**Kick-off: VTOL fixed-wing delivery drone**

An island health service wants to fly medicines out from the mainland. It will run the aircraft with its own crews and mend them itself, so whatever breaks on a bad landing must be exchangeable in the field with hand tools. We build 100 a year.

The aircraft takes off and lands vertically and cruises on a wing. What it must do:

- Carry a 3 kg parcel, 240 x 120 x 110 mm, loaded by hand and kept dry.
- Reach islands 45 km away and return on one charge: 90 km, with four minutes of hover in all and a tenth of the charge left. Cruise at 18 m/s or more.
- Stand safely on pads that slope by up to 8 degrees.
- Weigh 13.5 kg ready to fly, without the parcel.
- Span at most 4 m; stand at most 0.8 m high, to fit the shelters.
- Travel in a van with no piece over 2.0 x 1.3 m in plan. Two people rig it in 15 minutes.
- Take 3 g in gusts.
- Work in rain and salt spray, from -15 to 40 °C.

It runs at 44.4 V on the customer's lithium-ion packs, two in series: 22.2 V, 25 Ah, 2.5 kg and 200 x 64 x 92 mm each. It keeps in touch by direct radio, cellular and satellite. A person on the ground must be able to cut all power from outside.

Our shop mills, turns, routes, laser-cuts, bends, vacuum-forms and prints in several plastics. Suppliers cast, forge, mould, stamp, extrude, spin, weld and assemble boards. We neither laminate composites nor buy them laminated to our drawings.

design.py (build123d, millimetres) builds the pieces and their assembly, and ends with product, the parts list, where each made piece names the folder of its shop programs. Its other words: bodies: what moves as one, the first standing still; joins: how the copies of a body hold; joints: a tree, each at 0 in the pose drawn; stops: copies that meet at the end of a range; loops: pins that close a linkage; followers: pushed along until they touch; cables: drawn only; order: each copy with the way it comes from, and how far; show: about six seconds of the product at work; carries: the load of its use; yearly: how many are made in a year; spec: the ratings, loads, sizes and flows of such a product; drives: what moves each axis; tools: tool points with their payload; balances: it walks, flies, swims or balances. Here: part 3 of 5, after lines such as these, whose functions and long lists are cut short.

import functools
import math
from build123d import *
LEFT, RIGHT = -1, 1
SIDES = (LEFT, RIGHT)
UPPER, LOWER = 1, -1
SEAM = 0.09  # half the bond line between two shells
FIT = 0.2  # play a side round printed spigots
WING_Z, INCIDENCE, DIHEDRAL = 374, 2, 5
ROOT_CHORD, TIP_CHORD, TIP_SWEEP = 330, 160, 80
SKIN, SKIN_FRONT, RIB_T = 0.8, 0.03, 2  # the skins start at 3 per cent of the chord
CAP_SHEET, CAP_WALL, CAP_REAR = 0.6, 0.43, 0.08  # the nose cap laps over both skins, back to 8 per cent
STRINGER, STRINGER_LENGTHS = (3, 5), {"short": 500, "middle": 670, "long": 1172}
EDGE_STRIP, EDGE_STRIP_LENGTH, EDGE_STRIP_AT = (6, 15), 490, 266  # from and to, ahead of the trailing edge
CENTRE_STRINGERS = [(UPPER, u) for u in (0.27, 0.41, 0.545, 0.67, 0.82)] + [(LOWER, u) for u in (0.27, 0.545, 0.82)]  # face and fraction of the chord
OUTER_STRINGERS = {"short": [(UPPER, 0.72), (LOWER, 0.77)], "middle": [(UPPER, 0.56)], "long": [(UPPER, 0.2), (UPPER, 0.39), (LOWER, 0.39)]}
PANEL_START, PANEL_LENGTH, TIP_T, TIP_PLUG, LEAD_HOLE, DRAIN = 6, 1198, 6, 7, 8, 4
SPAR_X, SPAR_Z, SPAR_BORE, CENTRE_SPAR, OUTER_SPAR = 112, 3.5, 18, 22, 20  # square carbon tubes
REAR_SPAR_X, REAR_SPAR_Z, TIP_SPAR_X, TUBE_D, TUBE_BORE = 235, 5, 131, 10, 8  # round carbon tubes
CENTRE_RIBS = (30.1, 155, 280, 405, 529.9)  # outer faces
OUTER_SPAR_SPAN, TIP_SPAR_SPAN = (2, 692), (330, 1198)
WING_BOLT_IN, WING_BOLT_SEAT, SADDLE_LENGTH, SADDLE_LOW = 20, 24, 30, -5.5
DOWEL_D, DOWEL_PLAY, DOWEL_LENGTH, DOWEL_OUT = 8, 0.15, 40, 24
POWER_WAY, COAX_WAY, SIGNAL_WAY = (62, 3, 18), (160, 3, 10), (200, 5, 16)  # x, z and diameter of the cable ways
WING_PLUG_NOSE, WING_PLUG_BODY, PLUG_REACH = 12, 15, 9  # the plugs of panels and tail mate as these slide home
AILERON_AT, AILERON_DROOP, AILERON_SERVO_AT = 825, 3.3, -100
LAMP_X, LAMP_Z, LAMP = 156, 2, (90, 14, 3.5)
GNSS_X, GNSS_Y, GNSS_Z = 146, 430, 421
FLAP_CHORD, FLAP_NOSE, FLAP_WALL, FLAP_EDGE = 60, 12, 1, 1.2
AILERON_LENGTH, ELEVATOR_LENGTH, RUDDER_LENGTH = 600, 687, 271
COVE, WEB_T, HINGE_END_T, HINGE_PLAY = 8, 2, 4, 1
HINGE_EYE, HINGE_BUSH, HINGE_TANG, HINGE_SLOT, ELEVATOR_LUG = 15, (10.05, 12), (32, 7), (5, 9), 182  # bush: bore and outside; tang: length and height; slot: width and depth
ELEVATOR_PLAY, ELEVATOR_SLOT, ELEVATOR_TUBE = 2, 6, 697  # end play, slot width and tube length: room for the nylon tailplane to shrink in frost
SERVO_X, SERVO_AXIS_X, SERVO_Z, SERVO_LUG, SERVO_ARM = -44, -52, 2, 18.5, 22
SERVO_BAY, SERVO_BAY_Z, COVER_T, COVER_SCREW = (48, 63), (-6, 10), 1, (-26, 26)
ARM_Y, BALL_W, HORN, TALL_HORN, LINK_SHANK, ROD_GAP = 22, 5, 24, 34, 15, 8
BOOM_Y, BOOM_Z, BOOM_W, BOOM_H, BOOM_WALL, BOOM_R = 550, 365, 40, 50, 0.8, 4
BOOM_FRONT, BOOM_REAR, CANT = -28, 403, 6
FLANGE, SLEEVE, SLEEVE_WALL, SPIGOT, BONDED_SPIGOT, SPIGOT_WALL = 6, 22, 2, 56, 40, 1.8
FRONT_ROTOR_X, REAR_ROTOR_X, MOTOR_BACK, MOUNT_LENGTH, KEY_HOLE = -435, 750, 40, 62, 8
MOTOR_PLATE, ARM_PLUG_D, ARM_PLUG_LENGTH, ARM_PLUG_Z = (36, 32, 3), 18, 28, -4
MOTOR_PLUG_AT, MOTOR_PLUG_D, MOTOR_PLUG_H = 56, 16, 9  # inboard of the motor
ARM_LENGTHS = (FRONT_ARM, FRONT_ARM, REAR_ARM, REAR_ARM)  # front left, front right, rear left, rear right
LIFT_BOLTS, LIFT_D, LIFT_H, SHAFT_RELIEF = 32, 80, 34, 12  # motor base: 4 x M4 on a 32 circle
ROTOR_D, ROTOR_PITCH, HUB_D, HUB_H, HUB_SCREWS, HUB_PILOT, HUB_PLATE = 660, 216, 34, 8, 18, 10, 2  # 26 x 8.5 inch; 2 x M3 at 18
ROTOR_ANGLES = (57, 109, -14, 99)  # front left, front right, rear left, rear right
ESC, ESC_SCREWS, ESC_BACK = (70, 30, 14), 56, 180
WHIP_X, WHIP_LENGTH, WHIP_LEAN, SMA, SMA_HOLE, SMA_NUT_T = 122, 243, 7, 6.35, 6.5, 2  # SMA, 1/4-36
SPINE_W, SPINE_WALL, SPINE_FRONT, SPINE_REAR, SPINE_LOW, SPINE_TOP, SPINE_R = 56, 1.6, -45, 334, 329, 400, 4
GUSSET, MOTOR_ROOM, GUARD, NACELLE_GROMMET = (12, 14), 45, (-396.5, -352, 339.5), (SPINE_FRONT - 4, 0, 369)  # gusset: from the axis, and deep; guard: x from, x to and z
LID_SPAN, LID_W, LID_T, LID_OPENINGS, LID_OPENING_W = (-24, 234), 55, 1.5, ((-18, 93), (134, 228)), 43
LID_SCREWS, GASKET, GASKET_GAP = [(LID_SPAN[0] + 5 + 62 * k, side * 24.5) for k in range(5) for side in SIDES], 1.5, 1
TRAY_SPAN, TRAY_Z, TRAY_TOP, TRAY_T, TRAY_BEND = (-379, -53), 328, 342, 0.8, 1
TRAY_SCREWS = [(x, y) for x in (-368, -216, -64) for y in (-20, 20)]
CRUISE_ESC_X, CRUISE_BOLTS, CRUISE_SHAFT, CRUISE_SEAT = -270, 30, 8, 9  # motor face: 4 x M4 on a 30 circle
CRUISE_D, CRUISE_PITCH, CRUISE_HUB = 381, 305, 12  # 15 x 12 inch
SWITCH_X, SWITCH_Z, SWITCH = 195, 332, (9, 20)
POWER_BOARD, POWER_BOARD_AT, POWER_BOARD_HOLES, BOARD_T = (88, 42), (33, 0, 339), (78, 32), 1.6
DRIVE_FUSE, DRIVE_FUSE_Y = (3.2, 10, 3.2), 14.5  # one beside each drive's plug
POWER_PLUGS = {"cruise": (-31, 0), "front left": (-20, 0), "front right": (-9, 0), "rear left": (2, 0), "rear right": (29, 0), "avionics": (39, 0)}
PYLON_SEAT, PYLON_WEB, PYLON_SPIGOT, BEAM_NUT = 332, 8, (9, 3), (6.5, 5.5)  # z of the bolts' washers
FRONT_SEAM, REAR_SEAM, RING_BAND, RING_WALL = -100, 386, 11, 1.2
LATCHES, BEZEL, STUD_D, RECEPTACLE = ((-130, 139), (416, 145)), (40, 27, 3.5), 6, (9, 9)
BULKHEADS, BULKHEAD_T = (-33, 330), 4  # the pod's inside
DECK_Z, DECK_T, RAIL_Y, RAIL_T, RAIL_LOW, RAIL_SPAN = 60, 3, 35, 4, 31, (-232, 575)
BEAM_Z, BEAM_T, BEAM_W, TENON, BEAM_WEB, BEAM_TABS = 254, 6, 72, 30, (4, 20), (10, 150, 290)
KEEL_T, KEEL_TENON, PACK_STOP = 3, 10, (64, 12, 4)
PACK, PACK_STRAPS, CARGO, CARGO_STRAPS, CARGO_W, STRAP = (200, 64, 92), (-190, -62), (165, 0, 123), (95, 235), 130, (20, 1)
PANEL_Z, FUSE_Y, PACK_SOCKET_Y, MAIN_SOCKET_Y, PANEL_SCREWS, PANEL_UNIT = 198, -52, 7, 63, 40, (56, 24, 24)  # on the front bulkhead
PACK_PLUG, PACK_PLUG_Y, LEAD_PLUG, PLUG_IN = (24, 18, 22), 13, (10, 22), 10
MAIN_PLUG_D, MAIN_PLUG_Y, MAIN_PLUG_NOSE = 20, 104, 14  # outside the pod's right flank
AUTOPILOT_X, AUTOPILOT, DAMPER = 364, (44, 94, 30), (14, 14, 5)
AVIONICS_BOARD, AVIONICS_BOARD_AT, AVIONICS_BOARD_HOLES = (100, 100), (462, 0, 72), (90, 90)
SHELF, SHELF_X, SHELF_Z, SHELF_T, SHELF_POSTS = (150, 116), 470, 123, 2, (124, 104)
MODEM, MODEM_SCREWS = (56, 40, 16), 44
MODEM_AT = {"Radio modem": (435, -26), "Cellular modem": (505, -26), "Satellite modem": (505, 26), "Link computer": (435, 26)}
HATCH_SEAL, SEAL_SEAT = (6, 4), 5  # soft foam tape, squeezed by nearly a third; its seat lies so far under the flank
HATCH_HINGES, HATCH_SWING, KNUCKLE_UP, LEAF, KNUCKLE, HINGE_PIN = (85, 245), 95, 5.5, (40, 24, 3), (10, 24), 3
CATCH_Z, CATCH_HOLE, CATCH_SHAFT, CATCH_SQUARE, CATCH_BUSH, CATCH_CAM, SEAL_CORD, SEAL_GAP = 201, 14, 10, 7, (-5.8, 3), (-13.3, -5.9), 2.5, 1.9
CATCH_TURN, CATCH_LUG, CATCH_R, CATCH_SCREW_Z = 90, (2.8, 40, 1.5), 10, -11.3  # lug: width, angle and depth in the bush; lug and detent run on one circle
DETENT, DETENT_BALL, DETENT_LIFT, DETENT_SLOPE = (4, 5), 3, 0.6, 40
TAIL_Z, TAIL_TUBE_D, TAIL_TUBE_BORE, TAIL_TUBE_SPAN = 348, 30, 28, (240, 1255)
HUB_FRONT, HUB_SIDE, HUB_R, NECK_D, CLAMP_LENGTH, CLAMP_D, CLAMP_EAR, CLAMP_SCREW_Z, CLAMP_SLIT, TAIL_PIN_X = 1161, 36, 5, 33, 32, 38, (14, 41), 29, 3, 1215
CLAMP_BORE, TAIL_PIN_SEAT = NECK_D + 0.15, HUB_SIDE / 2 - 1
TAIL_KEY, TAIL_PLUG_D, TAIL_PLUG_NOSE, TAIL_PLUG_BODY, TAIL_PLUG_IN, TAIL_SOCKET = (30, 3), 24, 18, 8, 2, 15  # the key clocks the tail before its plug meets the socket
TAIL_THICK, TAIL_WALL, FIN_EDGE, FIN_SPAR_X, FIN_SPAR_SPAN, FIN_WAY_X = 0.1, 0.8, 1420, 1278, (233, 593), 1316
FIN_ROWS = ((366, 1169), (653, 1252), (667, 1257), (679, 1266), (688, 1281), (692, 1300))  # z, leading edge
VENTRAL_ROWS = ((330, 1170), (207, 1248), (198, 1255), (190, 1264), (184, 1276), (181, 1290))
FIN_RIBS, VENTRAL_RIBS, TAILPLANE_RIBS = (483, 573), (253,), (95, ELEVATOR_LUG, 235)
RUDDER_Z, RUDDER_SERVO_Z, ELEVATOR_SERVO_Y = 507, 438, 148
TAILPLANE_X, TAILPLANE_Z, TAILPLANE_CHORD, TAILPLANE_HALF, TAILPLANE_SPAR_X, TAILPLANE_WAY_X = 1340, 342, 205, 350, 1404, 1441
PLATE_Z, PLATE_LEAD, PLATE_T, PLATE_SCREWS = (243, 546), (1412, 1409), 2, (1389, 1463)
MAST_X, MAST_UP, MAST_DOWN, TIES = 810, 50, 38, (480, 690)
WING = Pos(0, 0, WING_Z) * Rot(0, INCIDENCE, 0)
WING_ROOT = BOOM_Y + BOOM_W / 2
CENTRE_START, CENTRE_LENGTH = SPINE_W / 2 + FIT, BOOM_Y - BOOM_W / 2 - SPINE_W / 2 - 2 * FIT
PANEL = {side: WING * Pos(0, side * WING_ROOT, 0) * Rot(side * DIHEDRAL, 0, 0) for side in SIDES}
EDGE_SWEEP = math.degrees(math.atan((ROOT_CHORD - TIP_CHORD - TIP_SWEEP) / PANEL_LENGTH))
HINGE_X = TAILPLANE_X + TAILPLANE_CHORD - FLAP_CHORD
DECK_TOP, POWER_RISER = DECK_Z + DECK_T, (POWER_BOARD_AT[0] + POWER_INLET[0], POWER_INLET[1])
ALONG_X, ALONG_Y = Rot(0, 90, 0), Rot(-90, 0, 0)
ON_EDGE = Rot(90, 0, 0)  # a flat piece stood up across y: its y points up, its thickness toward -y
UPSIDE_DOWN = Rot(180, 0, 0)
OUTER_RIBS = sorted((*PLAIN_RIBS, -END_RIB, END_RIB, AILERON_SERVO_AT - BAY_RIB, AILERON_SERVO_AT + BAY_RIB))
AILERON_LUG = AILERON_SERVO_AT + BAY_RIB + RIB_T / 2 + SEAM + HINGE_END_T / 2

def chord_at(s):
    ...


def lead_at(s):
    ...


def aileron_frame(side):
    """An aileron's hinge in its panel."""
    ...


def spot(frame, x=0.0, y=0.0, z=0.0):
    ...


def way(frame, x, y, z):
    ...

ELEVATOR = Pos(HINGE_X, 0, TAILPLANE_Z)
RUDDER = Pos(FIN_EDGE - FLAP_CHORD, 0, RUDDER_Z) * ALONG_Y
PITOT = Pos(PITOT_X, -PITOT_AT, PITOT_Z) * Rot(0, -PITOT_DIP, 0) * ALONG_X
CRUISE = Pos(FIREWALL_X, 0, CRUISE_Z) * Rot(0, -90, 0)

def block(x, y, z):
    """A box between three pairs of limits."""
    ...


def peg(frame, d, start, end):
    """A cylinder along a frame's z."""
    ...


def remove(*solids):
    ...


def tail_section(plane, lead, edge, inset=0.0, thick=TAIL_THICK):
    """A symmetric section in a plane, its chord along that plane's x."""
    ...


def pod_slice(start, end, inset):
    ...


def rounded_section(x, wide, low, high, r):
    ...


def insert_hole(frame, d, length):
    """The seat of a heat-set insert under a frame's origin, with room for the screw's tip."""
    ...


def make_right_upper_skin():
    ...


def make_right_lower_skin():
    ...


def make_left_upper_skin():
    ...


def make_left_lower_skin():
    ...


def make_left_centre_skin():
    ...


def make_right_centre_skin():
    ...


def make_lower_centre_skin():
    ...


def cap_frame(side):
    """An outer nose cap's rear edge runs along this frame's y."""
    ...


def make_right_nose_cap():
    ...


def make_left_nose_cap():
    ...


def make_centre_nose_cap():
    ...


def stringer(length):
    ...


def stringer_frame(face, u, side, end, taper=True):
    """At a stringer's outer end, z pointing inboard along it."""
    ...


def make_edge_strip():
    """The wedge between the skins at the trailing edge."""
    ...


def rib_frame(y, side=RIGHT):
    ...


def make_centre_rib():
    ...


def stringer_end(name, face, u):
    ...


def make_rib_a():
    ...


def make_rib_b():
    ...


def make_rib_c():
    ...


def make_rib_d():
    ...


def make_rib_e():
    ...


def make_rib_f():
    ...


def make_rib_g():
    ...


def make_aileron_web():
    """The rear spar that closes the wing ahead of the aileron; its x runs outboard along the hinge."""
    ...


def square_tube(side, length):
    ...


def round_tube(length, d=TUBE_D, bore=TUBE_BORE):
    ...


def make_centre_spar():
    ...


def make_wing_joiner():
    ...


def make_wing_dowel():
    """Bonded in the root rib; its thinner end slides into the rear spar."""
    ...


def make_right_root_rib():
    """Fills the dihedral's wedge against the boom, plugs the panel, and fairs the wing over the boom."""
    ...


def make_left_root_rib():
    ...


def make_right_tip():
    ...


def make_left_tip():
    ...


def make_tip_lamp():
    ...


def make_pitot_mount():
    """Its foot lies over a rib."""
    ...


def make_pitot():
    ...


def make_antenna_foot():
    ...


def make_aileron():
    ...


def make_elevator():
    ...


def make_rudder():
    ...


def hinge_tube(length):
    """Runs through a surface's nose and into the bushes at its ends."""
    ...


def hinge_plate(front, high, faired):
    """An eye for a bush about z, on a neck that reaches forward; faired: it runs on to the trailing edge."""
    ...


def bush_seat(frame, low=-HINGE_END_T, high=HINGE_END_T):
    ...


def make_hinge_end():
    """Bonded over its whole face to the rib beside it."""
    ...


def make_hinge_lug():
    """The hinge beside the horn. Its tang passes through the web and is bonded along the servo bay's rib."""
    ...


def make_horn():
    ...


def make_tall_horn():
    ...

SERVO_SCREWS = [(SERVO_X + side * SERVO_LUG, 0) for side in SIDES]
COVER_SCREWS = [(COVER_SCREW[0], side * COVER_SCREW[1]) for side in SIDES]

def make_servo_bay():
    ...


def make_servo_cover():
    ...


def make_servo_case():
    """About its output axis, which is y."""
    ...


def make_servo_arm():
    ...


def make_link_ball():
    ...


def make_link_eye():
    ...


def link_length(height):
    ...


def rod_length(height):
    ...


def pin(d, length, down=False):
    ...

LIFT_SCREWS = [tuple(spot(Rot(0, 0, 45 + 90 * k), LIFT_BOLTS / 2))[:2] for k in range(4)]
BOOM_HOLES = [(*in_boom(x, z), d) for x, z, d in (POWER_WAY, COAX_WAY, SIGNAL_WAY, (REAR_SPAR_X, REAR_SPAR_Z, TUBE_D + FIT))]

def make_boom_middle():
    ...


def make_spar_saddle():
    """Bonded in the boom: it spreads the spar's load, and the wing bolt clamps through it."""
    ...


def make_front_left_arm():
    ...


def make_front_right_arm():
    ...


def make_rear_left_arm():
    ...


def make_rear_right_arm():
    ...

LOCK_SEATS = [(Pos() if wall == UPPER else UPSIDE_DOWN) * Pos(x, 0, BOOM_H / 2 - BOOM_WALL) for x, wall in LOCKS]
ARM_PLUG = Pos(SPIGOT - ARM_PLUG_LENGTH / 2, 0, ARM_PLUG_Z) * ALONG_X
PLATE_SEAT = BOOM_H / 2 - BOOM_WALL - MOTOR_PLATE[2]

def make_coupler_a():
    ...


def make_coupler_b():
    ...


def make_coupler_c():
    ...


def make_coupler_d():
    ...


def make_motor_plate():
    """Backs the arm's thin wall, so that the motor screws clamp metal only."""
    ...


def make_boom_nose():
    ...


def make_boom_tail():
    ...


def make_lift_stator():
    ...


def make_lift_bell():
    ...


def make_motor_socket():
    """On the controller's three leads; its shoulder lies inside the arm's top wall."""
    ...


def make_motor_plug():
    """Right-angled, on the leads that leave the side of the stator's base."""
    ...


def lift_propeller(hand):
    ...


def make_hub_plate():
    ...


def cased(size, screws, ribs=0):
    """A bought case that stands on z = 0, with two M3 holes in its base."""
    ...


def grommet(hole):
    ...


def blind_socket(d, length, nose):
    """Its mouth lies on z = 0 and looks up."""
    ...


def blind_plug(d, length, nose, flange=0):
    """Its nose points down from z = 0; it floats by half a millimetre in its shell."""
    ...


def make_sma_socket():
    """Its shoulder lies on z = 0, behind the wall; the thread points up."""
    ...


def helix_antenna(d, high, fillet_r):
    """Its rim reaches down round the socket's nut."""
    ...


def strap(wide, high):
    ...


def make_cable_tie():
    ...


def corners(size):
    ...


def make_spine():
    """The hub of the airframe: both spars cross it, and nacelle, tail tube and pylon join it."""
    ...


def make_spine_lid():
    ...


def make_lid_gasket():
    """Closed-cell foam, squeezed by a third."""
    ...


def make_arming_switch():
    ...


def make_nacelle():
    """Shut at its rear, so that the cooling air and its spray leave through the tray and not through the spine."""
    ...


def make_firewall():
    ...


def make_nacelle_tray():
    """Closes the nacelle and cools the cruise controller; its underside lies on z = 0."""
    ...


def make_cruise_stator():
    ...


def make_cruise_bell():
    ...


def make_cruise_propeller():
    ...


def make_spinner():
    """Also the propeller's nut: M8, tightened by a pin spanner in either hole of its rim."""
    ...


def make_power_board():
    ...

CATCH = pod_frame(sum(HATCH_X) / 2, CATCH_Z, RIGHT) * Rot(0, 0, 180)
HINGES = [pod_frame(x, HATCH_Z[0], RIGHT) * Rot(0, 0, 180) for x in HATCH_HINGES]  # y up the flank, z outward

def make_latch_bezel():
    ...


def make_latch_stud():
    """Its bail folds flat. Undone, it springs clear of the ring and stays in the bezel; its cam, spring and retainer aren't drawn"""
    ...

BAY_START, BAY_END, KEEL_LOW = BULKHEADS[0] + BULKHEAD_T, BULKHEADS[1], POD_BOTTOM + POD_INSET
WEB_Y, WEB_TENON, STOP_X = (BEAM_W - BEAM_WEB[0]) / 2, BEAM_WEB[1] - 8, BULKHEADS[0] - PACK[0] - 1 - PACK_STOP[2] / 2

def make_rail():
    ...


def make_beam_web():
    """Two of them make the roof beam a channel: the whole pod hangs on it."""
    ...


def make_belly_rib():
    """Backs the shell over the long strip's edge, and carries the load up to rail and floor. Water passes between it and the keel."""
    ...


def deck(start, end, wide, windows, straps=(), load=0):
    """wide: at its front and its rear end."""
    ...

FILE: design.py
def make_battery_tray():
    with BuildPart() as part:
        add(deck(RAIL_SPAN[0], BULKHEADS[0], (2 * PACK[1] + 4, 2 * PACK[1] + 14), (-195, -135, -70), PACK_STRAPS, 2 * PACK[1]))
        with BuildSketch():
            with Locations((STOP_X, 0)):
                RectangleRounded(26, PACK_STOP[0] + 8, 5)
        extrude(amount=DECK_T)
        with Locations((STOP_X, 0)):
            Box(PACK_STOP[2] + FIT, TENON + FIT, 3 * DECK_T, mode=Mode.SUBTRACT)
    return part.part


def make_pack_stop():
    """The packs lie between it and the front bulkhead."""
    wide, high, thick = PACK_STOP
    with BuildPart() as part:
        with BuildSketch() as outline:
            Rectangle(wide, high, align=(Align.CENTER, Align.MIN))
            fillet(outline.vertices().group_by(Axis.Y)[-1], 4)
            Rectangle(TENON, DECK_T, align=(Align.CENTER, Align.MAX))
        extrude(amount=thick)
    return part.part


def make_cargo_floor():
    return deck(BAY_START + FIT, BAY_END - FIT, (160, 160), (6, 64, 122, 180, 238, 296), CARGO_STRAPS, CARGO_W)


def make_avionics_tray():
    return deck(BULKHEADS[1] + BULKHEAD_T, RAIL_SPAN[1], (134, 100), (435, 490))


AVIONICS_BOARD_SCREWS = [Pos(*AVIONICS_BOARD_AT) * Pos(x, y) for x, y in corners(AVIONICS_BOARD_HOLES)]
SHELF_SCREWS = [Pos(SHELF_X + x, y, SHELF_Z) for x, y in corners(SHELF_POSTS)]


def make_avionics_rack():
    with BuildPart() as part:
        with BuildSketch(Plane.XY.offset(DECK_TOP)):
            with Locations((SHELF_X, 0)):
                RectangleRounded(SHELF_POSTS[0] + 10, SHELF_POSTS[1] + 10, 5)
            with Locations(AVIONICS_BOARD_AT[:2]):
                RectangleRounded(AVIONICS_BOARD_HOLES[0] - 6, AVIONICS_BOARD_HOLES[1] + 2, 8, mode=Mode.SUBTRACT)
        extrude(amount=1.5)
        for place in AVIONICS_BOARD_SCREWS + SHELF_SCREWS:
            add(peg(place, 7.5, DECK_TOP - place.position.Z, 0))
            remove(peg(place, 2.3, -9, 0))
    return part.part


def make_modem_shelf():
    with BuildPart() as part:
        with BuildSketch():
            RectangleRounded(*SHELF, 10)
            with GridLocations(*SHELF_POSTS, 2, 2):
                Circle(1.6, mode=Mode.SUBTRACT)
            with Locations(*((x - SHELF_X, y) for x, y in MODEM_AT.values())):
                RectangleRounded(28, 26, 6, mode=Mode.SUBTRACT)
                with GridLocations(MODEM_SCREWS, 0, 2, 1):
                    Circle(1.7, mode=Mode.SUBTRACT)
        extrude(amount=SHELF_T)
    return part.part


def slab(size, r):
    with BuildPart() as part:
        Box(*size, align=(Align.CENTER, Align.CENTER, Align.MIN))
        fillet(part.edges().filter_by(Axis.Z), r)
    return part.part


def make_main_fuse():
    """The power board's plus lead plugs into its base."""
    with BuildPart() as part:
        add(cased(PANEL_UNIT, PANEL_SCREWS))
        remove(peg(Pos(), LEAD_PLUG[0] - 2, 0, PLUG_IN + FIT))
    return part.part


def make_pack_socket():
    """Takes both packs' plugs and puts them in series; the power board's minus lead plugs into its base."""
    with BuildPart() as part:
        add(make_main_fuse())
        with Locations(*((side * PACK_PLUG_Y, 0, PANEL_UNIT[2]) for side in SIDES)):
            Box(PACK_PLUG[0] - 3.9, PACK_PLUG[1] - 3.9, 2 * (PLUG_IN + FIT), mode=Mode.SUBTRACT)
    return part.part


def make_pack_plug():
    with BuildPart() as part:
        add(slab(PACK_PLUG, 3))
        Box(PACK_PLUG[0] - 4, PACK_PLUG[1] - 4, PLUG_IN, align=(Align.CENTER, Align.CENTER, Align.MAX))
        chamfer(part.edges().group_by(Axis.Z)[0], 0.6)
    return part.part


def make_lead_plug():
    """Slim enough to pass down the pylon's risers."""
    with BuildPart() as part:
        add(pin(*LEAD_PLUG))
        add(pin(LEAD_PLUG[0] - 2, PLUG_IN + 1, down=True).moved(Pos(0, 0, 1)))
    return part.part


MAIN_MOUTH = Pos(MAIN_PLUG_Y - MAIN_SOCKET_Y, 0, PANEL_UNIT[2] / 2) * ALONG_X


def make_main_socket():
    """Its mouth stands out through the pod's flank."""
    with BuildPart() as part:
        add(cased((PANEL_SCREWS + 10, *PANEL_UNIT[1:]), PANEL_SCREWS))
        add(peg(MAIN_MOUTH, MAIN_PLUG_D, -17, 0))
        remove(peg(MAIN_MOUTH, MAIN_PLUG_NOSE, -PLUG_IN - 4 - FIT, 0))
    return part.part


def make_main_plug():
    """The link that closes the packs' circuit. Its ring takes a finger or a lanyard."""
    with BuildPart() as part:
        add(pin(MAIN_PLUG_D, 10))
        add(pin(MAIN_PLUG_NOSE, PLUG_IN + 6, down=True).moved(Pos(0, 0, 2)))
        with Locations(Pos(0, 0, 20) * ON_EDGE):
            Torus(12, 2.5)
    return part.part


def make_damper():
    return slab(DAMPER, 2)


def make_autopilot():
    with BuildPart() as part:
        add(slab((*AUTOPILOT[:2], 16), 5))
        add(slab((38, 38, AUTOPILOT[2]), 4))
    return part.part


def flank(frame, inset):
    """The pod round a fitting, in that fitting's frame."""
    return pod_slice(frame.position.X - 35, frame.position.X + 35, inset).moved(frame.inverse())


def make_hinge_base():
    wide, long, thick = LEAF
    knuckle = Pos(0, 0, KNUCKLE_UP) * ALONG_X
    with BuildPart() as part:
        add(block((-wide / 2, wide / 2), (-long, -KNUCKLE[0] / 2 - 0.7), (-3, thick)))
        for side in SIDES:
            add(block((side * (KNUCKLE[1] / 2 + FIT), side * wide / 2), (-long / 2, 0), (0.5, KNUCKLE_UP + 1)))
            add(peg(knuckle, KNUCKLE[0], side * (KNUCKLE[1] / 2 + FIT), side * wide / 2))
        remove(flank(HINGES[0], -SEAM), peg(knuckle, HINGE_PIN + 0.1, -wide, wide))
    return part.part


def make_hinge_leaf():
    """Its lug lands on the base when the hatch is open."""
    wide, long, thick = LEAF
    axis, half = Pos(0, 0, KNUCKLE_UP), KNUCKLE[1] / 2
    with BuildPart() as part:
        add(block((-wide / 2, wide / 2), (9, long + 12), (-6, thick - 1.5)))
        with BuildSketch(Plane.YZ):
            Polygon((0, 0.5), (long + 8, -1), (long + 8, thick - 1.6), (0, KNUCKLE_UP + 3), align=None)
        extrude(amount=half, both=True)
        add(peg(axis * ALONG_X, KNUCKLE[0], -half, half))
        add(block((-half, half), (-12, 0), (thick - KNUCKLE_UP, 4)).moved(axis * Rot(-HATCH_SWING, 0, 0)))
        remove(flank(HINGES[0], -SEAM), peg(axis * ALONG_X, HINGE_PIN + 0.3, -wide, wide))
    return part.part


def lug_arc(angle, play=0.0):
    """The knob's lug, or its way over an angle."""
    wide, spread, deep = CATCH_LUG
    with BuildPart() as part:
        with BuildSketch(Plane.YZ.rotated((0, 0, -spread / 2))):
            with Locations((CATCH_R, CATCH_BUSH[1] - deep - play)):
                Rectangle(wide + 2 * play, deep + SEAL_GAP + 1, align=(Align.CENTER, Align.MIN))
        revolve(axis=Axis.Z, revolution_arc=spread + angle)
    return part.part


def make_catch_bush():
    """Its slot stops the knob at locked and at open, and a dimple at each takes the detent's ball."""
    slope = math.radians(DETENT_SLOPE)
    deep = DETENT_LIFT + DETENT_BALL / 2 * (1 / math.cos(slope) - 1)
    with BuildPart() as part:
        add(peg(Pos(), 34, -3, CATCH_BUSH[1]))
        remove(flank(CATCH, -SEAM), lug_arc(CATCH_TURN, 0.3))
        add(peg(Pos(), CATCH_HOLE - FIT, CATCH_BUSH[0], 1))
        Hole(CATCH_SHAFT / 2 + FIT, 10)
        with Locations(*(Rot(0, 0, turn) * Pos(0, -CATCH_R, CATCH_BUSH[1]) for turn in (0, CATCH_TURN))):
            Cone(0, deep / math.tan(slope), deep, align=(Align.CENTER, Align.CENTER, Align.MAX), mode=Mode.SUBTRACT)
    return part.part


DETENT_SEAT = Pos(0, -CATCH_R, CATCH_BUSH[1] + 0.3)


def make_detent_case():
    with BuildPart() as part:
        add(pin(*DETENT))
        remove(peg(Pos(), DETENT_BALL + 0.1, 0, DETENT[1] - 0.5))
    return part.part


def make_detent_ball():
    with BuildPart() as part:
        Sphere(DETENT_BALL / 2)
    return part.part


def make_catch_seal():
    """Greased, and squeezed by nearly a quarter between knob and bush, it seals the shaft and damps it."""
    with BuildPart() as part:
        Torus((CATCH_SHAFT + SEAL_CORD) / 2, SEAL_CORD / 2)
    return part.part


def make_catch_knob():
    """Its wing points up when the hatch is locked."""
    under, half = CATCH_BUSH[1] + SEAL_GAP, CATCH_SQUARE / 2
    with BuildPart() as part:
        with BuildSketch(Plane.XY.offset(under)):
            Circle(CATCH_R + 4)
        extrude(amount=2.5)
        with BuildSketch(Plane.XY.offset(under + 2.5)):
            Polygon((-4, -13), (4, -13), (4, 8), (1, 21), (-1, 21), (-4, 8), align=None)
        extrude(amount=7)
        chamfer(part.edges().group_by(Axis.Z)[-1], 0.7)
        add(lug_arc(0))
        add(peg(Pos(), CATCH_SHAFT, CATCH_CAM[1], under + 1))
        add(block((-half, half), (-half, half), (CATCH_CAM[1] - 2.8, 0)))
        remove(peg(Pos(), 2.3, CATCH_SCREW_Z, 1), peg(DETENT_SEAT, DETENT[0] + 0.1, 0, DETENT[1]))
    return part.part


def make_catch_cam():
    """Its nose bears on the back of the hatch frame; the ramp beside it draws the hatch onto the seal."""
    (low, high), half, nose = CATCH_CAM, CATCH_SQUARE / 2 + 0.1, Pos(0, 26, -8.5) * Rot(-10, 0, 0)
    with BuildPart() as part:
        with BuildSketch(Plane.XY.offset(low)):
            Circle(10)
            with Locations((0, 14)):
                SlotOverall(36, 14, rotation=90)
        extrude(amount=high - low)
        add(flank(CATCH, SEAL_SEAT + RING_WALL), mode=Mode.INTERSECT)
        remove(*(block((0, side * 8), (-9, 10), (0, 5)).moved(nose * Pos(side * 2, 0, 0) * Rot(0, side * 18, 0)) for side in SIDES))
        remove(block((-half, half), (-half, half), (high - 3, 0)), peg(Pos(), 6.4, low, CATCH_SCREW_Z))
        Hole(1.6, 12)
    return part.part


# ---------------------------------------------------------------- tail
def make_tail_tube():
    length, (long, wide) = TAIL_TUBE_SPAN[1] - TAIL_TUBE_SPAN[0], TAIL_KEY
    with BuildPart() as part:
        add(round_tube(length, TAIL_TUBE_D, TAIL_TUBE_BORE))
        chamfer(part.edges().filter_by(GeomType.CIRCLE).group_by(SortBy.RADIUS)[-1], 0.6)
        remove(peg(Pos(0, 0, TAIL_PIN_X - TAIL_TUBE_SPAN[0]) * ALONG_Y, 3.2, -20, 20))
        remove(block((0, TAIL_TUBE_D), (-wide / 2 - FIT, wide / 2 + FIT), (length - long - 1, length)))
    return part.part


def make_tail_hub():
    """The socket for the tail tube, with a slit neck, a key and the plug's seat; fins and tailplane are bonded to its four flats."""
    tube, half, end = Pos(0, 0, TAIL_Z) * ALONG_X, HUB_SIDE / 2, HINGE_X - COVE
    mouth, floor, bore, (long, wide) = HUB_FRONT - CLAMP_LENGTH, TAIL_TUBE_SPAN[1], TAIL_TUBE_D + 0.3, TAIL_KEY
    square = lambda x, inset=0: rounded_section(x, HUB_SIDE - 2 * inset, TAIL_Z - half + inset, TAIL_Z + half - inset, HUB_R - inset)
    thin = lambda x, inset=0: rounded_section(x, HUB_SIDE - 2 * inset, TAILPLANE_Z - 7 + inset, TAILPLANE_Z + 7 - inset, 2.5 - inset)
    with BuildPart() as part:
        loft([rounded_section(HUB_FRONT, HUB_SIDE - 1, TAIL_Z - half + 0.5, TAIL_Z + half - 0.5, 16), square(HUB_FRONT + 30), square(FIN_EDGE), thin(end)], ruled=True)
        loft([square(TAIL_TUBE_SPAN[1] + 2, 1.3), square(FIN_EDGE, 1.3), thin(end - 2, 1.3)], ruled=True, mode=Mode.SUBTRACT)
        add(peg(tube, NECK_D, HUB_FRONT - CLAMP_LENGTH, HUB_FRONT + 1))
        add(peg(tube, TAIL_PLUG_D + 3, floor, floor + TAIL_PLUG_BODY))
        remove(peg(tube, bore, mouth, floor), peg(tube, TAIL_PLUG_D + 0.1, HUB_FRONT, floor + TAIL_PLUG_BODY + 1))
        remove(Solid.make_cone(bore / 2 + 0.9, bore / 2, 2, Plane(tube * Pos(0, 0, mouth))))
        with BuildSketch(Plane.XY.offset(TAIL_Z - TAIL_TUBE_BORE / 2 - FIT)):
            Polygon((floor - long, 0), (floor - long + 4, -wide / 2), (floor + 1, -wide / 2), (floor + 1, wide / 2), (floor - long + 4, wide / 2), align=None)
        extrude(amount=-2)
        remove(block((HUB_FRONT - CLAMP_LENGTH, HUB_FRONT), (-CLAMP_SLIT / 2, CLAMP_SLIT / 2), (TAIL_Z, TAIL_Z + NECK_D)))
        remove(*(peg(Pos(TAIL_PIN_X, 0, TAIL_Z) * ALONG_Y, d, start, HUB_SIDE) for d, start in ((3.2, -HUB_SIDE), (6.5, TAIL_PIN_SEAT))))
        remove(peg(Pos(FIN_SPAR_X, 0, TAIL_Z), TUBE_D + FIT, -HUB_SIDE, HUB_SIDE), peg(Pos(FIN_WAY_X, 0, TAIL_Z), 10, -HUB_SIDE, HUB_SIDE))
        remove(*(peg(Pos(x, 0, TAILPLANE_Z) * ALONG_Y, d, -HUB_SIDE, HUB_SIDE) for x, d in ((TAILPLANE_SPAR_X, TUBE_D + FIT), (TAILPLANE_WAY_X, 9))))
    return part.part


def clamp_outline():
    with BuildSketch() as outline:
        Circle(CLAMP_D / 2)
        RectangleRounded(*CLAMP_EAR, 3, align=(Align.CENTER, Align.MIN))
        fillet([v for v in outline.vertices() if 10 < v.Y < CLAMP_D / 2], 8.5)
    return outline.sketch


def make_tail_clamp():
    with BuildPart() as part:
        extrude(clamp_outline(), CLAMP_LENGTH)
        Hole(CLAMP_BORE / 2, 2 * CLAMP_LENGTH)
        remove(block((-CLAMP_SLIT / 2, CLAMP_SLIT / 2), (0, 60), (0, CLAMP_LENGTH)))
        screw = Pos(0, CLAMP_SCREW_Z, CLAMP_LENGTH / 2) * ALONG_X
        remove(peg(screw, 4.5, -20, 0), peg(screw, 4, 0, 20))
    return part.part

def fin(rows, ribs, up):
    """A hollow blade with a rounded tip, a root plate and ribs, which the spar runs through. The upper one carries the rudder's bushes."""
    section = lambda z, lead, inset=0: tail_section(Plane.XY.offset(z), lead, FIN_EDGE, inset)
    root, tip, axis, gap = rows[0][0], rows[-1][0], Pos(RUDDER.position), RUDDER_LENGTH / 2 + HINGE_PLAY
    with BuildPart() as part:
        add(Solid.make_loft([section(*row) for row in rows], ruled=True))
        room = Solid.make_loft([section(z, lead + 0.5 * (k > 1), TAIL_WALL + 0.1) for k, (z, lead) in enumerate(rows[:-1])], ruled=True)
        walls = [block((1100, 1500), (-20, 20), (z - 0.5, z + 0.5)) for z in ribs] + [block((1100, 1500), (-20, 20), (root - up, root + 1.5 * up))]
        if up > 0:
            walls.append(block((axis.position.X - COVE - WEB_T, 1500), (-20, 20), (0, RUDDER_Z + gap + HINGE_END_T + 1.2)))
        remove(room.cut(*walls))
        remove(peg(Pos(FIN_SPAR_X, 0, 0), TUBE_D + FIT, root - up, FIN_SPAR_SPAN[up > 0] + up), peg(Pos(FIN_WAY_X, 0, 0), 10, root - up, ribs[-1] + 3 * up))
        if up > 0:
            add(peg(axis, HINGE_EYE, root - RUDDER_Z, gap + HINGE_END_T + 1.2))
            remove(block((axis.position.X - COVE, 1500), (-20, 20), (RUDDER_Z - gap, RUDDER_Z + gap)), bush_seat(axis, root - RUDDER_Z - 1, gap + HINGE_END_T))
            remove(bay_opening(RUDDER * Pos(0, RUDDER_Z - RUDDER_SERVO_Z, 0)))
    return part.part


def bay_opening(frame):
    """The window for a servo bay, the way in for its tongue, and its drain."""
    with BuildPart() as part:
        with BuildSketch():
            with Locations((SERVO_X, 0)):
                RectangleRounded(SERVO_BAY[0] + 2 * FIT, SERVO_BAY[1] + 2 * FIT, 3.2)
        extrude(amount=20)
        add(block((SERVO_X, -COVE - WEB_T), (-8 - FIT, 8 + FIT), (0, 20)))
        add(peg(Pos(SERVO_X, 0, 0), DRAIN, -20, 1))
    return part.part.moved(frame)


def make_fin():
    return fin(FIN_ROWS, FIN_RIBS, UPPER)


def make_ventral_fin():
    return fin(VENTRAL_ROWS, VENTRAL_RIBS, LOWER)


PLATE_INSERTS = {side: [Pos(x, side * TAILPLANE_HALF, TAILPLANE_Z) * Rot(-90 * side, 0, 0) for x in PLATE_SCREWS] for side in SIDES}


def tailplane(side):
    root, tip = side * HUB_SIDE / 2, side * TAILPLANE_HALF
    body = lambda inset: Solid.make_loft([tail_section(Plane((0, y, TAILPLANE_Z), (1, 0, 0), (0, -1, 0)), TAILPLANE_X, TAILPLANE_X + TAILPLANE_CHORD, inset) for y in (root, tip)], ruled=True)
    slab_at = lambda a, b: block((1300, 1600), (a, b), (300, 400))
    aft_of = lambda x: block((x, 1600), (-400, 400), (300, 400))
    with BuildPart() as part:
        add(body(0))
        remove(aft_of(HINGE_X - COVE))
        remove(body(TAIL_WALL).cut(aft_of(HINGE_X - COVE - WEB_T), slab_at(0, root + side * 1.5), slab_at(tip - side * 1.5, tip + side), *(slab_at(side * y - 0.5, side * y + 0.5) for y in TAILPLANE_RIBS)))
        for y in (ELEVATOR_LUG, ELEVATOR_LENGTH / 2 + ELEVATOR_PLAY + HINGE_END_T / 2):
            eye = ELEVATOR * Pos(0, side * y, 0) * ON_EDGE
            add(hinge_plate(COVE + WEB_T - 0.5, FLAP_NOSE, y > ELEVATOR_LUG).moved(eye))
            remove(bush_seat(eye))
        for place in PLATE_INSERTS[side]:
            add(peg(place, 8, -8, -0.5))
            remove(insert_hole(place, 3, 4))
        remove(*(peg(Pos(x, 0, TAILPLANE_Z) * ALONG_Y, d, 0, side * (TAILPLANE_RIBS[-1] + 15)) for x, d in ((TAILPLANE_SPAR_X, TUBE_D + FIT), (TAILPLANE_WAY_X, 9))))
        if side == RIGHT:
            remove(bay_opening(ELEVATOR * Pos(0, ELEVATOR_SERVO_Y, 0)))
    return part.part


def make_left_tailplane():
    return tailplane(LEFT)


def make_right_tailplane():
    return tailplane(RIGHT)


def make_end_plate():
    edge = TAILPLANE_X + TAILPLANE_CHORD
    with BuildPart() as part:
        with BuildSketch() as outline:
            Polygon((TAILPLANE_X - 5, TAILPLANE_Z - 3), (PLATE_LEAD[1], PLATE_Z[0]), (edge, PLATE_Z[0]), (edge, PLATE_Z[1]), (PLATE_LEAD[0], PLATE_Z[1]), align=None)
            fillet(outline.vertices().group_by(Axis.X)[-1], 2)
            fillet([v for v in outline.vertices() if v.X in PLATE_LEAD], 40)
            fillet(outline.vertices().sort_by(Axis.X)[0], 15)
            with Locations(*((x, TAILPLANE_Z) for x in PLATE_SCREWS)):
                Circle(1.7, mode=Mode.SUBTRACT)
        extrude(amount=PLATE_T)
    return part.part


# ---------------------------------------------------------------- standard parts
def screw(d, length, head_d, head_h, dome=0.0):
    with BuildPart() as part:
        add(pin(d, length + 0.5, down=True).moved(Pos(0, 0, 0.5)))
        Cylinder(head_d / 2, head_h, align=(Align.CENTER, Align.CENTER, Align.MIN))
        fillet(part.edges().group_by(Axis.Z)[-1], dome or head_h / 10)
        with BuildSketch(Plane.XY.offset(head_h)):
            RegularPolygon(0.3 * d, 6, major_radius=False)
        extrude(amount=-0.6 * head_h, mode=Mode.SUBTRACT)
    return part.part


def button(d, length):
    return screw(d, length, 1.9 * d, 0.55 * d, 0.45 * d)


def ring(bore, d, low, high):
    with BuildPart() as part:
        add(peg(Pos(), d, low, high))
        Hole(bore / 2, 100)
    return part.part


def insert(d, length):
    return ring(d, d + 1, -length, 0)


def nut(d, flats, high):
    with BuildPart() as part:
        with BuildSketch():
            RegularPolygon(flats / 2, 6, major_radius=False)
            Circle(d / 2, mode=Mode.SUBTRACT)
        extrude(amount=high)
    return part.part


def make_tail_pin_nut():
    with BuildPart() as part:
        add(nut(3, 5.5, 2.4))
        add(ring(3, 5, 2.4, 4))
    return part.part


def make_beam_nut():
    """Its flange lies under z = 0; the prongs aren't drawn"""
    with BuildPart() as part:
        add(ring(5, 15, -1.2, 0))
        add(ring(5, BEAM_NUT[0], 0, BEAM_NUT[1]))
    return part.part


def make_thumb_screw():
    with BuildPart() as part:
        add(pin(4, 8.5, down=True).moved(Pos(0, 0, 0.5)))
        Cylinder(4, 6, align=(Align.CENTER, Align.CENTER, Align.MIN))
        add(peg(Pos(), 16, 6, 14))
        chamfer(part.edges().group_by(Axis.Z)[-1], 2.5)
    return part.part


# ---------------------------------------------------------------- places
ROTOR_NAMES = ("front left", "front right", "rear left", "rear right")
ARMS = [Pos(x, side * BOOM_Y, BOOM_Z) * Rot(side * CANT, 0, turn) for x, turn in ((BOOM_FRONT - FLANGE, 180), (BOOM_REAR + FLANGE, 0)) for side in SIDES]
ARM_ENDS = [arm_at * Pos(length, 0, 0) for arm_at, length in zip(ARMS, ARM_LENGTHS)]
MOTORS = [end * Pos(-MOTOR_BACK, 0, BOOM_H / 2) for end in ARM_ENDS]
ROTORS = [motor * Rot(0, 0, angle) for motor, angle in zip(MOTORS, ROTOR_ANGLES)]
MOTOR_PLUGS = [motor * Pos(-MOTOR_PLUG_AT, 0, 0) for motor in MOTORS]
ESCS = [end * Pos(-ESC_BACK, 0, BOOM_WALL - BOOM_H / 2) for end in ARM_ENDS] + [Pos(CRUISE_ESC_X, 0, TRAY_Z + TRAY_T) * Rot(0, 0, 180)]
BOOMS = [Pos(0, side * BOOM_Y, BOOM_Z) for side in SIDES]
CRUISE_ROTOR = CRUISE * Rot(0, 0, 90)
AILERONS = [PANEL[side] * aileron_frame(side) for side in SIDES]

FLAP_NAMES = ("left aileron", "right aileron", "elevator", "rudder")
FLAPS = AILERONS + [ELEVATOR, RUDDER]
FLAP_LENGTHS = (AILERON_LENGTH, AILERON_LENGTH, ELEVATOR_LENGTH, RUDDER_LENGTH)
FLAP_PLAYS = (HINGE_PLAY, HINGE_PLAY, ELEVATOR_PLAY, HINGE_PLAY)
HORNS, HANDS = (HORN, HORN, TALL_HORN, HORN), (LEFT, RIGHT, RIGHT, LEFT)  # hand: the side of its bay on which a servo has its arm
BAYS = [hinge * Pos(0, y, 0) for hinge, y in zip(FLAPS, (-AILERON_SERVO_AT, AILERON_SERVO_AT, ELEVATOR_SERVO_Y, RUDDER_Z - RUDDER_SERVO_Z))]
SERVOS = [bay * Pos(SERVO_AXIS_X, 0, SERVO_Z) for bay in BAYS]
HINGE_LUGS = ([-AILERON_LUG], [AILERON_LUG], [-ELEVATOR_LUG, ELEVATOR_LUG], [])
HINGE_EYES = [[hinge * Pos(0, y, 0) * ON_EDGE for y in (*(side * (length / 2 + play + HINGE_END_T / 2) for side in SIDES), *lugs)] for hinge, length, play, lugs in zip(FLAPS, FLAP_LENGTHS, FLAP_PLAYS, HINGE_LUGS)]
# Each stringer: its length's name, its face and its frame.
CENTRE_RUNS = [[("short", face, WING * stringer_frame(face, u, side, CENTRE_START + (CENTRE_LENGTH + STRINGER_LENGTHS["short"]) / 2, False)) for face, u in CENTRE_STRINGERS] for side in SIDES]
OUTER_RUNS = [[(name, face, PANEL[side] * stringer_frame(face, u, side, stringer_end(name, face, u))) for name, lines in OUTER_STRINGERS.items() for face, u in lines] for side in SIDES]
STRINGERS = {name: [frame for runs in CENTRE_RUNS + OUTER_RUNS for kind, _, frame in runs if kind == name] for name in STRINGER_LENGTHS}
EDGE_STRIPS = [WING * Pos(ROOT_CHORD, side * (CENTRE_START + CENTRE_LENGTH / 2), 0) for side in SIDES]
EDGE_STRIPS += [PANEL[side] * Pos(lead_at(EDGE_STRIP_AT) + chord_at(EDGE_STRIP_AT), side * EDGE_STRIP_AT, 0) * Rot(0, 0, side * EDGE_SWEEP) for side in SIDES]
BALLS = [bay * Pos(x, hand * (ARM_Y + BALL_W / 2), z) * Rot(-90 * hand, 0, 0)
         for bay, hand, height in zip(BAYS, HANDS, HORNS) for x, z in ((SERVO_AXIS_X, SERVO_Z + SERVO_ARM), (0, height))]
EYES = [Location(Plane(ball.position, (BALLS[k ^ 1].position - ball.position).normalized(), way(ball, 0, 0, 1))) for k, ball in enumerate(BALLS)]
RODS = [eye * Pos((link_length(height) + rod_length(height)) / 2, 0, 0) * ALONG_X for eye, height in zip(EYES[::2], HORNS)]

GNSS = [Pos(spot(WING, GNSS_X, 0, 25).X, side * GNSS_Y, GNSS_Z) for side in SIDES]
SOCKETS = [*(place * Pos(0, 0, -2) for place in GNSS), BOOMS[0] * Pos(WHIP_X, 0, BOOM_WALL - BOOM_H / 2) * UPSIDE_DOWN,
           Pos(MAST_X, 0, TAIL_Z - MAST_DOWN + 2) * UPSIDE_DOWN, Pos(MAST_X, 0, TAIL_Z + MAST_UP - 2)]
AERIALS = [socket * Pos(0, 0, wall + SMA_NUT_T) for socket, wall in zip(SOCKETS, (2, 2, BOOM_WALL, 2, 2))]
WING_PLUGS = [WING * Pos(SIGNAL_WAY[0], side * WING_ROOT, SIGNAL_WAY[1]) * Rot(-90 * side, 0, 0) for side in SIDES]
TAIL_PLUG = Pos(TAIL_TUBE_SPAN[1] - TAIL_PLUG_IN, 0, TAIL_Z) * ALONG_X
CLAMP = Location(Plane((HUB_FRONT - CLAMP_LENGTH, 0, TAIL_Z), (0, 1, 0), (1, 0, 0)))
PACKS = [Pos(BULKHEADS[0] - PACK[0] / 2, side * PACK[1] / 2, DECK_TOP) for side in SIDES]
FUSE, PACK_SOCKET, MAIN_SOCKET = (Location(Plane((BULKHEADS[0], y, PANEL_Z), (0, 1, 0), (-1, 0, 0))) for y in (FUSE_Y, PACK_SOCKET_Y, MAIN_SOCKET_Y))
PACK_PLUGS = [PACK_SOCKET * Pos(side * PACK_PLUG_Y, 0, PANEL_UNIT[2]) for side in SIDES]
LEAD_PLUGS = [unit * UPSIDE_DOWN for unit in (FUSE, PACK_SOCKET)]
MODEMS = [Pos(x, y, SHELF_Z + SHELF_T) for x, y in MODEM_AT.values()]
AUTOPILOT_PLACE = Pos(AUTOPILOT_X, 0, DECK_TOP + DAMPER[2])
SWITCH_PLACE = Pos(SWITCH_X, -SPINE_W / 2, SWITCH_Z) * ON_EDGE

if __name__ == "__main__":
    centre_rib, lower_centre_skin, outer_spar, tip_spar = make_centre_rib(), make_lower_centre_skin(), square_tube(OUTER_SPAR, OUTER_SPAR_SPAN[1] - OUTER_SPAR_SPAN[0]), round_tube(TIP_SPAR_SPAN[1] - TIP_SPAR_SPAN[0])
    web, joiner, dowel, lamp, gnss_foot = make_aileron_web(), make_wing_joiner(), make_wing_dowel(), make_tip_lamp(), make_antenna_foot()
    centre_cap, edge_strip, stringers = make_centre_nose_cap(), make_edge_strip(), {name: stringer(length) for name, length in STRINGER_LENGTHS.items()}
    wing_socket, wing_plug = blind_socket(SIGNAL_WAY[2] - 0.1, BOOM_W + 2, WING_PLUG_NOSE), blind_plug(SIGNAL_WAY[2] - 0.1, WING_PLUG_BODY, WING_PLUG_NOSE)
    hinge_lug, hinge_bush, motor_socket, motor_plug = make_hinge_lug(), ring(*HINGE_BUSH, -HINGE_END_T / 2, HINGE_END_T / 2), make_motor_socket(), make_motor_plug()
    small_grommet, stud, receptacle, pack_plug, lead_plug = grommet(COAX_WAY[2]), make_latch_stud(), ring(STUD_D + 0.05, RECEPTACLE[0], -RECEPTACLE[1], 0), make_pack_plug(), make_lead_plug()
    aileron, hinge_end, short_horn, bay, cover, servo_case, servo_arm = make_aileron(), make_hinge_end(), make_horn(), make_servo_bay(), make_servo_cover(), make_servo_case(), make_servo_arm()
    ball, eye, short_rod, aileron_spar = make_link_ball(), make_link_eye(), pin(2, rod_length(HORN), down=True), round_tube(hinge_tube(AILERON_LENGTH))
    saddle, power_grommet, arm_plug, motor_plate, beam_web = make_spar_saddle(), grommet(POWER_WAY[2]), pin(ARM_PLUG_D, ARM_PLUG_LENGTH), make_motor_plate(), make_beam_web()
    belly_rib, drive_fuse = make_belly_rib(), slab(DRIVE_FUSE, 0.4)
    boom_middle, boom_nose, boom_tail = make_boom_middle(), make_boom_nose(), make_boom_tail()
    stator, bell, clockwise, anticlockwise, hub_plate, controller = make_lift_stator(), make_lift_bell(), lift_propeller(-1), lift_propeller(1), make_hub_plate(), cased(ESC, ESC_SCREWS, 5)
    socket, socket_nut, gnss_antenna, tie = make_sma_socket(), nut(SMA, 8, SMA_NUT_T), helix_antenna(27.5, 59, 3), make_cable_tie()
    rail, bezel, damper, pack, modem, end_plate = make_rail(), make_latch_bezel(), make_damper(), slab(PACK, 4), cased(MODEM, MODEM_SCREWS, 4), make_end_plate()
    hinge_base, hinge_leaf, hatch_pin, pack_strap, cargo_strap = make_hinge_base(), make_hinge_leaf(), pin(HINGE_PIN, LEAF[0]), strap(2 * PACK[1], PACK[2]), strap(CARGO_W, 0)
    m2x8, m3x6, m3x8, m3x16, m4x8, m4x20, motor_screw, m5x80 = screw(2, 8, 3.8, 2), button(3, 6), button(3, 8), button(3, 16), button(4, 8), button(4, 20), screw(4, 10, 7, 4), screw(5, 80, 8.5, 5)
    small_screw, lid_screw, board_screw, thumb_screw, washer = screw(2.2, 6.5, 4.2, 1.8, 1), screw(2.2, 9.5, 4.2, 1.8, 1), screw(2.9, 9.5, 5.6, 2.4, 1.3), make_thumb_screw(), ring(5.3, 10, 0, 1)
    insert_m2, insert_m3, insert_m4, beam_nut, lock_nut = insert(2, 4), insert(3, 4), insert(4, 6), make_beam_nut(), nut(2, 4, 1.6)

    def both_panels(piece, y):
        return [PANEL[side] * rib_frame(y, side) * piece for side in SIDES]

    def inboard_wall(side, hole):
        return Pos(hole[0], side * (BOOM_Y - (BOOM_W - BOOM_WALL) / 2), BOOM_Z + hole[1]) * ALONG_Y

    def turned(hand, turn):
        return turn if hand == LEFT else Pos()

    assembly = Compound(children=[
        Location() * make_spine(),  # Spine-1
        Pos(0, 0, SPINE_TOP) * make_lid_gasket(),  # Lid gasket-1
        Pos(0, 0, SPINE_TOP + GASKET_GAP) * make_spine_lid(),  # Spine lid-1
        *[Pos(x, y, SPINE_TOP + GASKET_GAP + LID_T) * lid_screw for x, y in LID_SCREWS],  # Lid screw
        Pos(*POWER_BOARD_AT) * make_power_board(),  # Power board-1
        *[Pos(*POWER_BOARD_AT) * Pos(POWER_PLUGS[name][0], DRIVE_FUSE_Y, BOARD_T) * drive_fuse for name in ("cruise", *ROTOR_NAMES)],  # Drive fuse
        SWITCH_PLACE * make_arming_switch(),  # Arming switch-1
        Location() * make_nacelle(),  # Nacelle-1
        Pos(0, 0, TRAY_Z) * make_nacelle_tray(),  # Nacelle tray-1
        CRUISE * make_firewall(),  # Firewall-1
        CRUISE * make_cruise_stator(),  # Cruise stator-1
        CRUISE_ROTOR * make_cruise_bell(),  # Cruise bell-1
        CRUISE_ROTOR * Pos(0, 0, CRUISE_SEAT) * make_cruise_propeller(),  # Cruise propeller-1
        CRUISE_ROTOR * Pos(0, 0, CRUISE_SEAT + CRUISE_HUB) * make_spinner(),  # Spinner-1
        WING * Pos(SPAR_X, -WING_ROOT, SPAR_Z) * ALONG_Y * make_centre_spar(),  # Centre spar-1
        WING * Pos(REAR_SPAR_X, -WING_ROOT, REAR_SPAR_Z) * ALONG_Y * round_tube(2 * WING_ROOT),  # Rear spar-1
        *[WING * Pos(0, side * y + (side == LEFT) * RIB_T, 0) * ON_EDGE * centre_rib for side in SIDES for y in CENTRE_RIBS],  # Centre rib
        WING * Pos(0, -CENTRE_START - CENTRE_LENGTH, 0) * make_left_centre_skin(),  # Left centre skin-1
        WING * Pos(0, CENTRE_START, 0) * make_right_centre_skin(),  # Right centre skin-1
        *[WING * Pos(0, y, 0) * lower_centre_skin for y in (-CENTRE_START - CENTRE_LENGTH, CENTRE_START)],  # Lower centre skin
        *[WING * Pos(CAP_REAR * ROOT_CHORD, y, 0) * centre_cap for y in (-CENTRE_START - CENTRE_LENGTH, CENTRE_START)],  # Centre nose cap
        *[place * stringers["short"] for place in STRINGERS["short"]],  # Short stringer
        *[place * stringers["middle"] for place in STRINGERS["middle"]],  # Middle stringer
        *[place * stringers["long"] for place in STRINGERS["long"]],  # Long stringer
        *[place * edge_strip for place in EDGE_STRIPS],  # Edge strip
        *[place * gnss_foot for place in GNSS],  # Antenna foot
        PANEL[LEFT] * make_left_upper_skin(),  # Left upper skin-1
        PANEL[LEFT] * make_left_lower_skin(),  # Left lower skin-1
        PANEL[RIGHT] * make_right_upper_skin(),  # Right upper skin-1
        PANEL[RIGHT] * make_right_lower_skin(),  # Right lower skin-1
        PANEL[LEFT] * cap_frame(LEFT) * make_left_nose_cap(),  # Left nose cap-1
        PANEL[RIGHT] * cap_frame(RIGHT) * make_right_nose_cap(),  # Right nose cap-1
        PANEL[LEFT] * make_left_root_rib(),  # Left root rib-1
        PANEL[RIGHT] * make_right_root_rib(),  # Right root rib-1
        *both_panels(make_rib_a(), OUTER_RIBS[0]),  # Rib A
        *both_panels(make_rib_b(), OUTER_RIBS[1]),  # Rib B
        *both_panels(make_rib_c(), OUTER_RIBS[2]),  # Rib C
        *both_panels(make_rib_d(), OUTER_RIBS[3]),  # Rib D
        *both_panels(make_rib_e(), OUTER_RIBS[4]),  # Rib E
        *both_panels(make_rib_f(), OUTER_RIBS[5]),  # Rib F
        *both_panels(make_rib_g(), OUTER_RIBS[6]),  # Rib G
        *[PANEL[side] * Pos(SPAR_X, side * OUTER_SPAR_SPAN[0], SPAR_Z) * Rot(-90 * side, 0, 0) * outer_spar for side in SIDES],  # Outer spar
        *[PANEL[side] * Pos(TIP_SPAR_X, side * TIP_SPAR_SPAN[0], SPAR_Z) * Rot(-90 * side, 0, 0) * tip_spar for side in SIDES],  # Tip spar
        *[hinge * Location(Plane((-COVE - WEB_T * (side == RIGHT), 0, 0), (0, side, 0), (side, 0, 0))) * web for hinge, side in zip(AILERONS, SIDES)],  # Aileron web
        *[WING * Location(Plane((SPAR_X, side * WING_ROOT, SPAR_Z), (0, side, 0), (side, 0, 0))) * Rot(0, 0, DIHEDRAL / 2) * joiner for side in SIDES],  # Wing joiner
        *[WING * Pos(REAR_SPAR_X, side * (WING_ROOT - DOWEL_OUT), REAR_SPAR_Z) * Rot(-90 * side, 0, 0) * dowel for side in SIDES],  # Wing dowel
        *[WING * Pos(SPAR_X, side * (WING_ROOT - WING_BOLT_IN), WING_BOLT_SEAT) * m4x20 for side in SIDES],  # Wing bolt
        PANEL[LEFT] * make_left_tip(),  # Left tip-1
        PANEL[RIGHT] * make_right_tip(),  # Right tip-1
        *[PANEL[side] * Pos(LAMP_X, side * (PANEL_LENGTH + SEAM + TIP_T - 3), LAMP_Z) * Rot(-90 * side, 0, 0) * lamp for side in SIDES],  # Tip lamp
        PANEL[LEFT] * make_pitot_mount(),  # Pitot mount-1
        PANEL[LEFT] * PITOT * make_pitot(),  # Pitot probe-1
        *[hinge * turned(side, UPSIDE_DOWN) * aileron for hinge, side in zip(AILERONS, SIDES)],  # Aileron
        ELEVATOR * make_elevator(),  # Elevator-1
        RUDDER * make_rudder(),  # Rudder-1
        *[hinge * Pos(0, -hinge_tube(AILERON_LENGTH) / 2, 0) * ALONG_Y * aileron_spar for hinge in AILERONS],  # Aileron spar
        ELEVATOR * Pos(0, -ELEVATOR_TUBE / 2, 0) * ALONG_Y * round_tube(ELEVATOR_TUBE),  # Elevator spar-1
        RUDDER * Pos(0, -hinge_tube(RUDDER_LENGTH) / 2, 0) * ALONG_Y * round_tube(hinge_tube(RUDDER_LENGTH)),  # Rudder spar-1
        *[place * hinge_end for eyes in HINGE_EYES[:2] for place in eyes[:2]],  # Hinge end
        *[eyes[2] * hinge_lug for eyes in HINGE_EYES[:2]],  # Hinge lug
        *[place * hinge_bush for eyes in HINGE_EYES for place in eyes],  # Hinge bush
        *[BAYS[k] * Pos(0, HANDS[k] * (ARM_Y - 2), 0) * short_horn for k in (0, 1, 3)],  # Horn
        BAYS[2] * Pos(0, ARM_Y - 2, 0) * make_tall_horn(),  # Tall horn-1
        *[place * bay for place in BAYS],  # Servo bay
        *[place * Pos(0, 0, SERVO_BAY_Z[1] + COVER_T * (hand == LEFT)) * turned(hand, UPSIDE_DOWN) * cover for place, hand in zip(BAYS, HANDS)],  # Servo cover
        *[place * turned(hand, UPSIDE_DOWN) * servo_case for place, hand in zip(SERVOS, HANDS)],  # Servo case
        *[place * turned(hand, Rot(0, 0, 180)) * servo_arm for place, hand in zip(SERVOS, HANDS)],  # Servo arm
        *[place * ball for place in BALLS],  # Link ball
        *[place * eye for place in EYES],  # Link eye
        *[RODS[k] * short_rod for k in (0, 1, 3)],  # Pushrod
        RODS[2] * pin(2, rod_length(TALL_HORN), down=True),  # Long pushrod-1
        *[place * Pos(LINK_SHANK, 0, 0) * ALONG_X * lock_nut for place in EYES],  # Lock nut
        *[place * Pos(0, 0, BALL_W / 2) * m2x8 for place in BALLS],  # Link screw
        *[place * Pos(0, 0, -BALL_W / 2) * insert_m2 for place in BALLS[1::2]],  # Horn insert
        *[place * Pos(x, y, SERVO_Z + 0.75) * small_screw for place in BAYS for x, y in SERVO_SCREWS],  # Small screw
        *[place * Pos(x, y, SERVO_BAY_Z[1] + COVER_T) * small_screw for place in BAYS for x, y in COVER_SCREWS],  # Small screw
        *[Pos(x, y, TRAY_Z) * UPSIDE_DOWN * small_screw for x, y in TRAY_SCREWS],  # Small screw
        *[place * boom_middle for place in BOOMS],  # Boom middle
        *[place * wing_socket for place in WING_PLUGS],  # Wing socket
        *[place * wing_plug for place in WING_PLUGS],  # Wing plug
        *[place * saddle for place in BOOMS],  # Spar saddle
        inboard_wall(LEFT, BOOM_HOLES[1]) * small_grommet,  # Grommet-1
        Pos(*NACELLE_GROMMET) * ALONG_X * Pos(0, 0, BOOM_WALL / 2) * small_grommet,  # Grommet-2
        *[inboard_wall(side, BOOM_HOLES[0]) * power_grommet for side in SIDES],  # Power grommet
        ARMS[0] * make_coupler_a(),  # Coupler A-1
        ARMS[1] * make_coupler_b(),  # Coupler B-1
        ARMS[2] * make_coupler_c(),  # Coupler C-1
        ARMS[3] * make_coupler_d(),  # Coupler D-1
        *[place * seat * insert_m4 for place in ARMS for seat in LOCK_SEATS],  # Insert M4
        *[place * ARM_PLUG * arm_plug for place in ARMS],  # Arm plug
        *[place * LOCK_SEATS[0] * Pos(0, 0, BOOM_WALL) * thumb_screw for place in ARMS[:2]],  # Thumb screw
        *[place * LOCK_SEATS[0] * Pos(0, 0, BOOM_WALL) * m4x8 for place in ARMS[2:]],  # Lock screw
        *[place * LOCK_SEATS[1] * Pos(0, 0, BOOM_WALL) * m4x8 for place in ARMS],  # Lock screw
        ARMS[0] * make_front_left_arm(),  # Front left arm-1
        ARMS[1] * make_front_right_arm(),  # Front right arm-1
        ARMS[2] * make_rear_left_arm(),  # Rear left arm-1
        ARMS[3] * make_rear_right_arm(),  # Rear right arm-1
        *[place * boom_nose for place in ARM_ENDS[:2]],  # Boom nose
        *[place * boom_tail for place in ARM_ENDS[2:]],  # Boom tail
        *[place * controller for place in ESCS],  # Speed controller
        *[place * Pos(side * ESC_SCREWS / 2, 0, -wall) * UPSIDE_DOWN * m3x6 for place, wall in zip(ESCS, [BOOM_WALL] * 4 + [TRAY_T]) for side in SIDES],  # Case screw
        *[place * stator for place in MOTORS],  # Lift stator
        *[place * motor_socket for place in MOTOR_PLUGS],  # Motor socket
        *[place * motor_plug for place in MOTOR_PLUGS],  # Motor plug
        *[place * Pos(0, 0, PLATE_SEAT - BOOM_H / 2) * motor_plate for place in MOTORS],  # Motor plate
        *[place * Pos(x, y, PLATE_SEAT - BOOM_H / 2) * UPSIDE_DOWN * motor_screw for place in MOTORS for x, y in LIFT_SCREWS],  # Motor screw
        *[place * bell for place in ROTORS],  # Lift bell
        *[ROTORS[k] * Pos(0, 0, LIFT_H) * clockwise for k in (1, 2)],  # Clockwise propeller
        *[ROTORS[k] * Pos(0, 0, LIFT_H) * anticlockwise for k in (0, 3)],  # Anticlockwise propeller
        *[place * Pos(0, 0, LIFT_H + HUB_H) * hub_plate for place in ROTORS],  # Hub plate
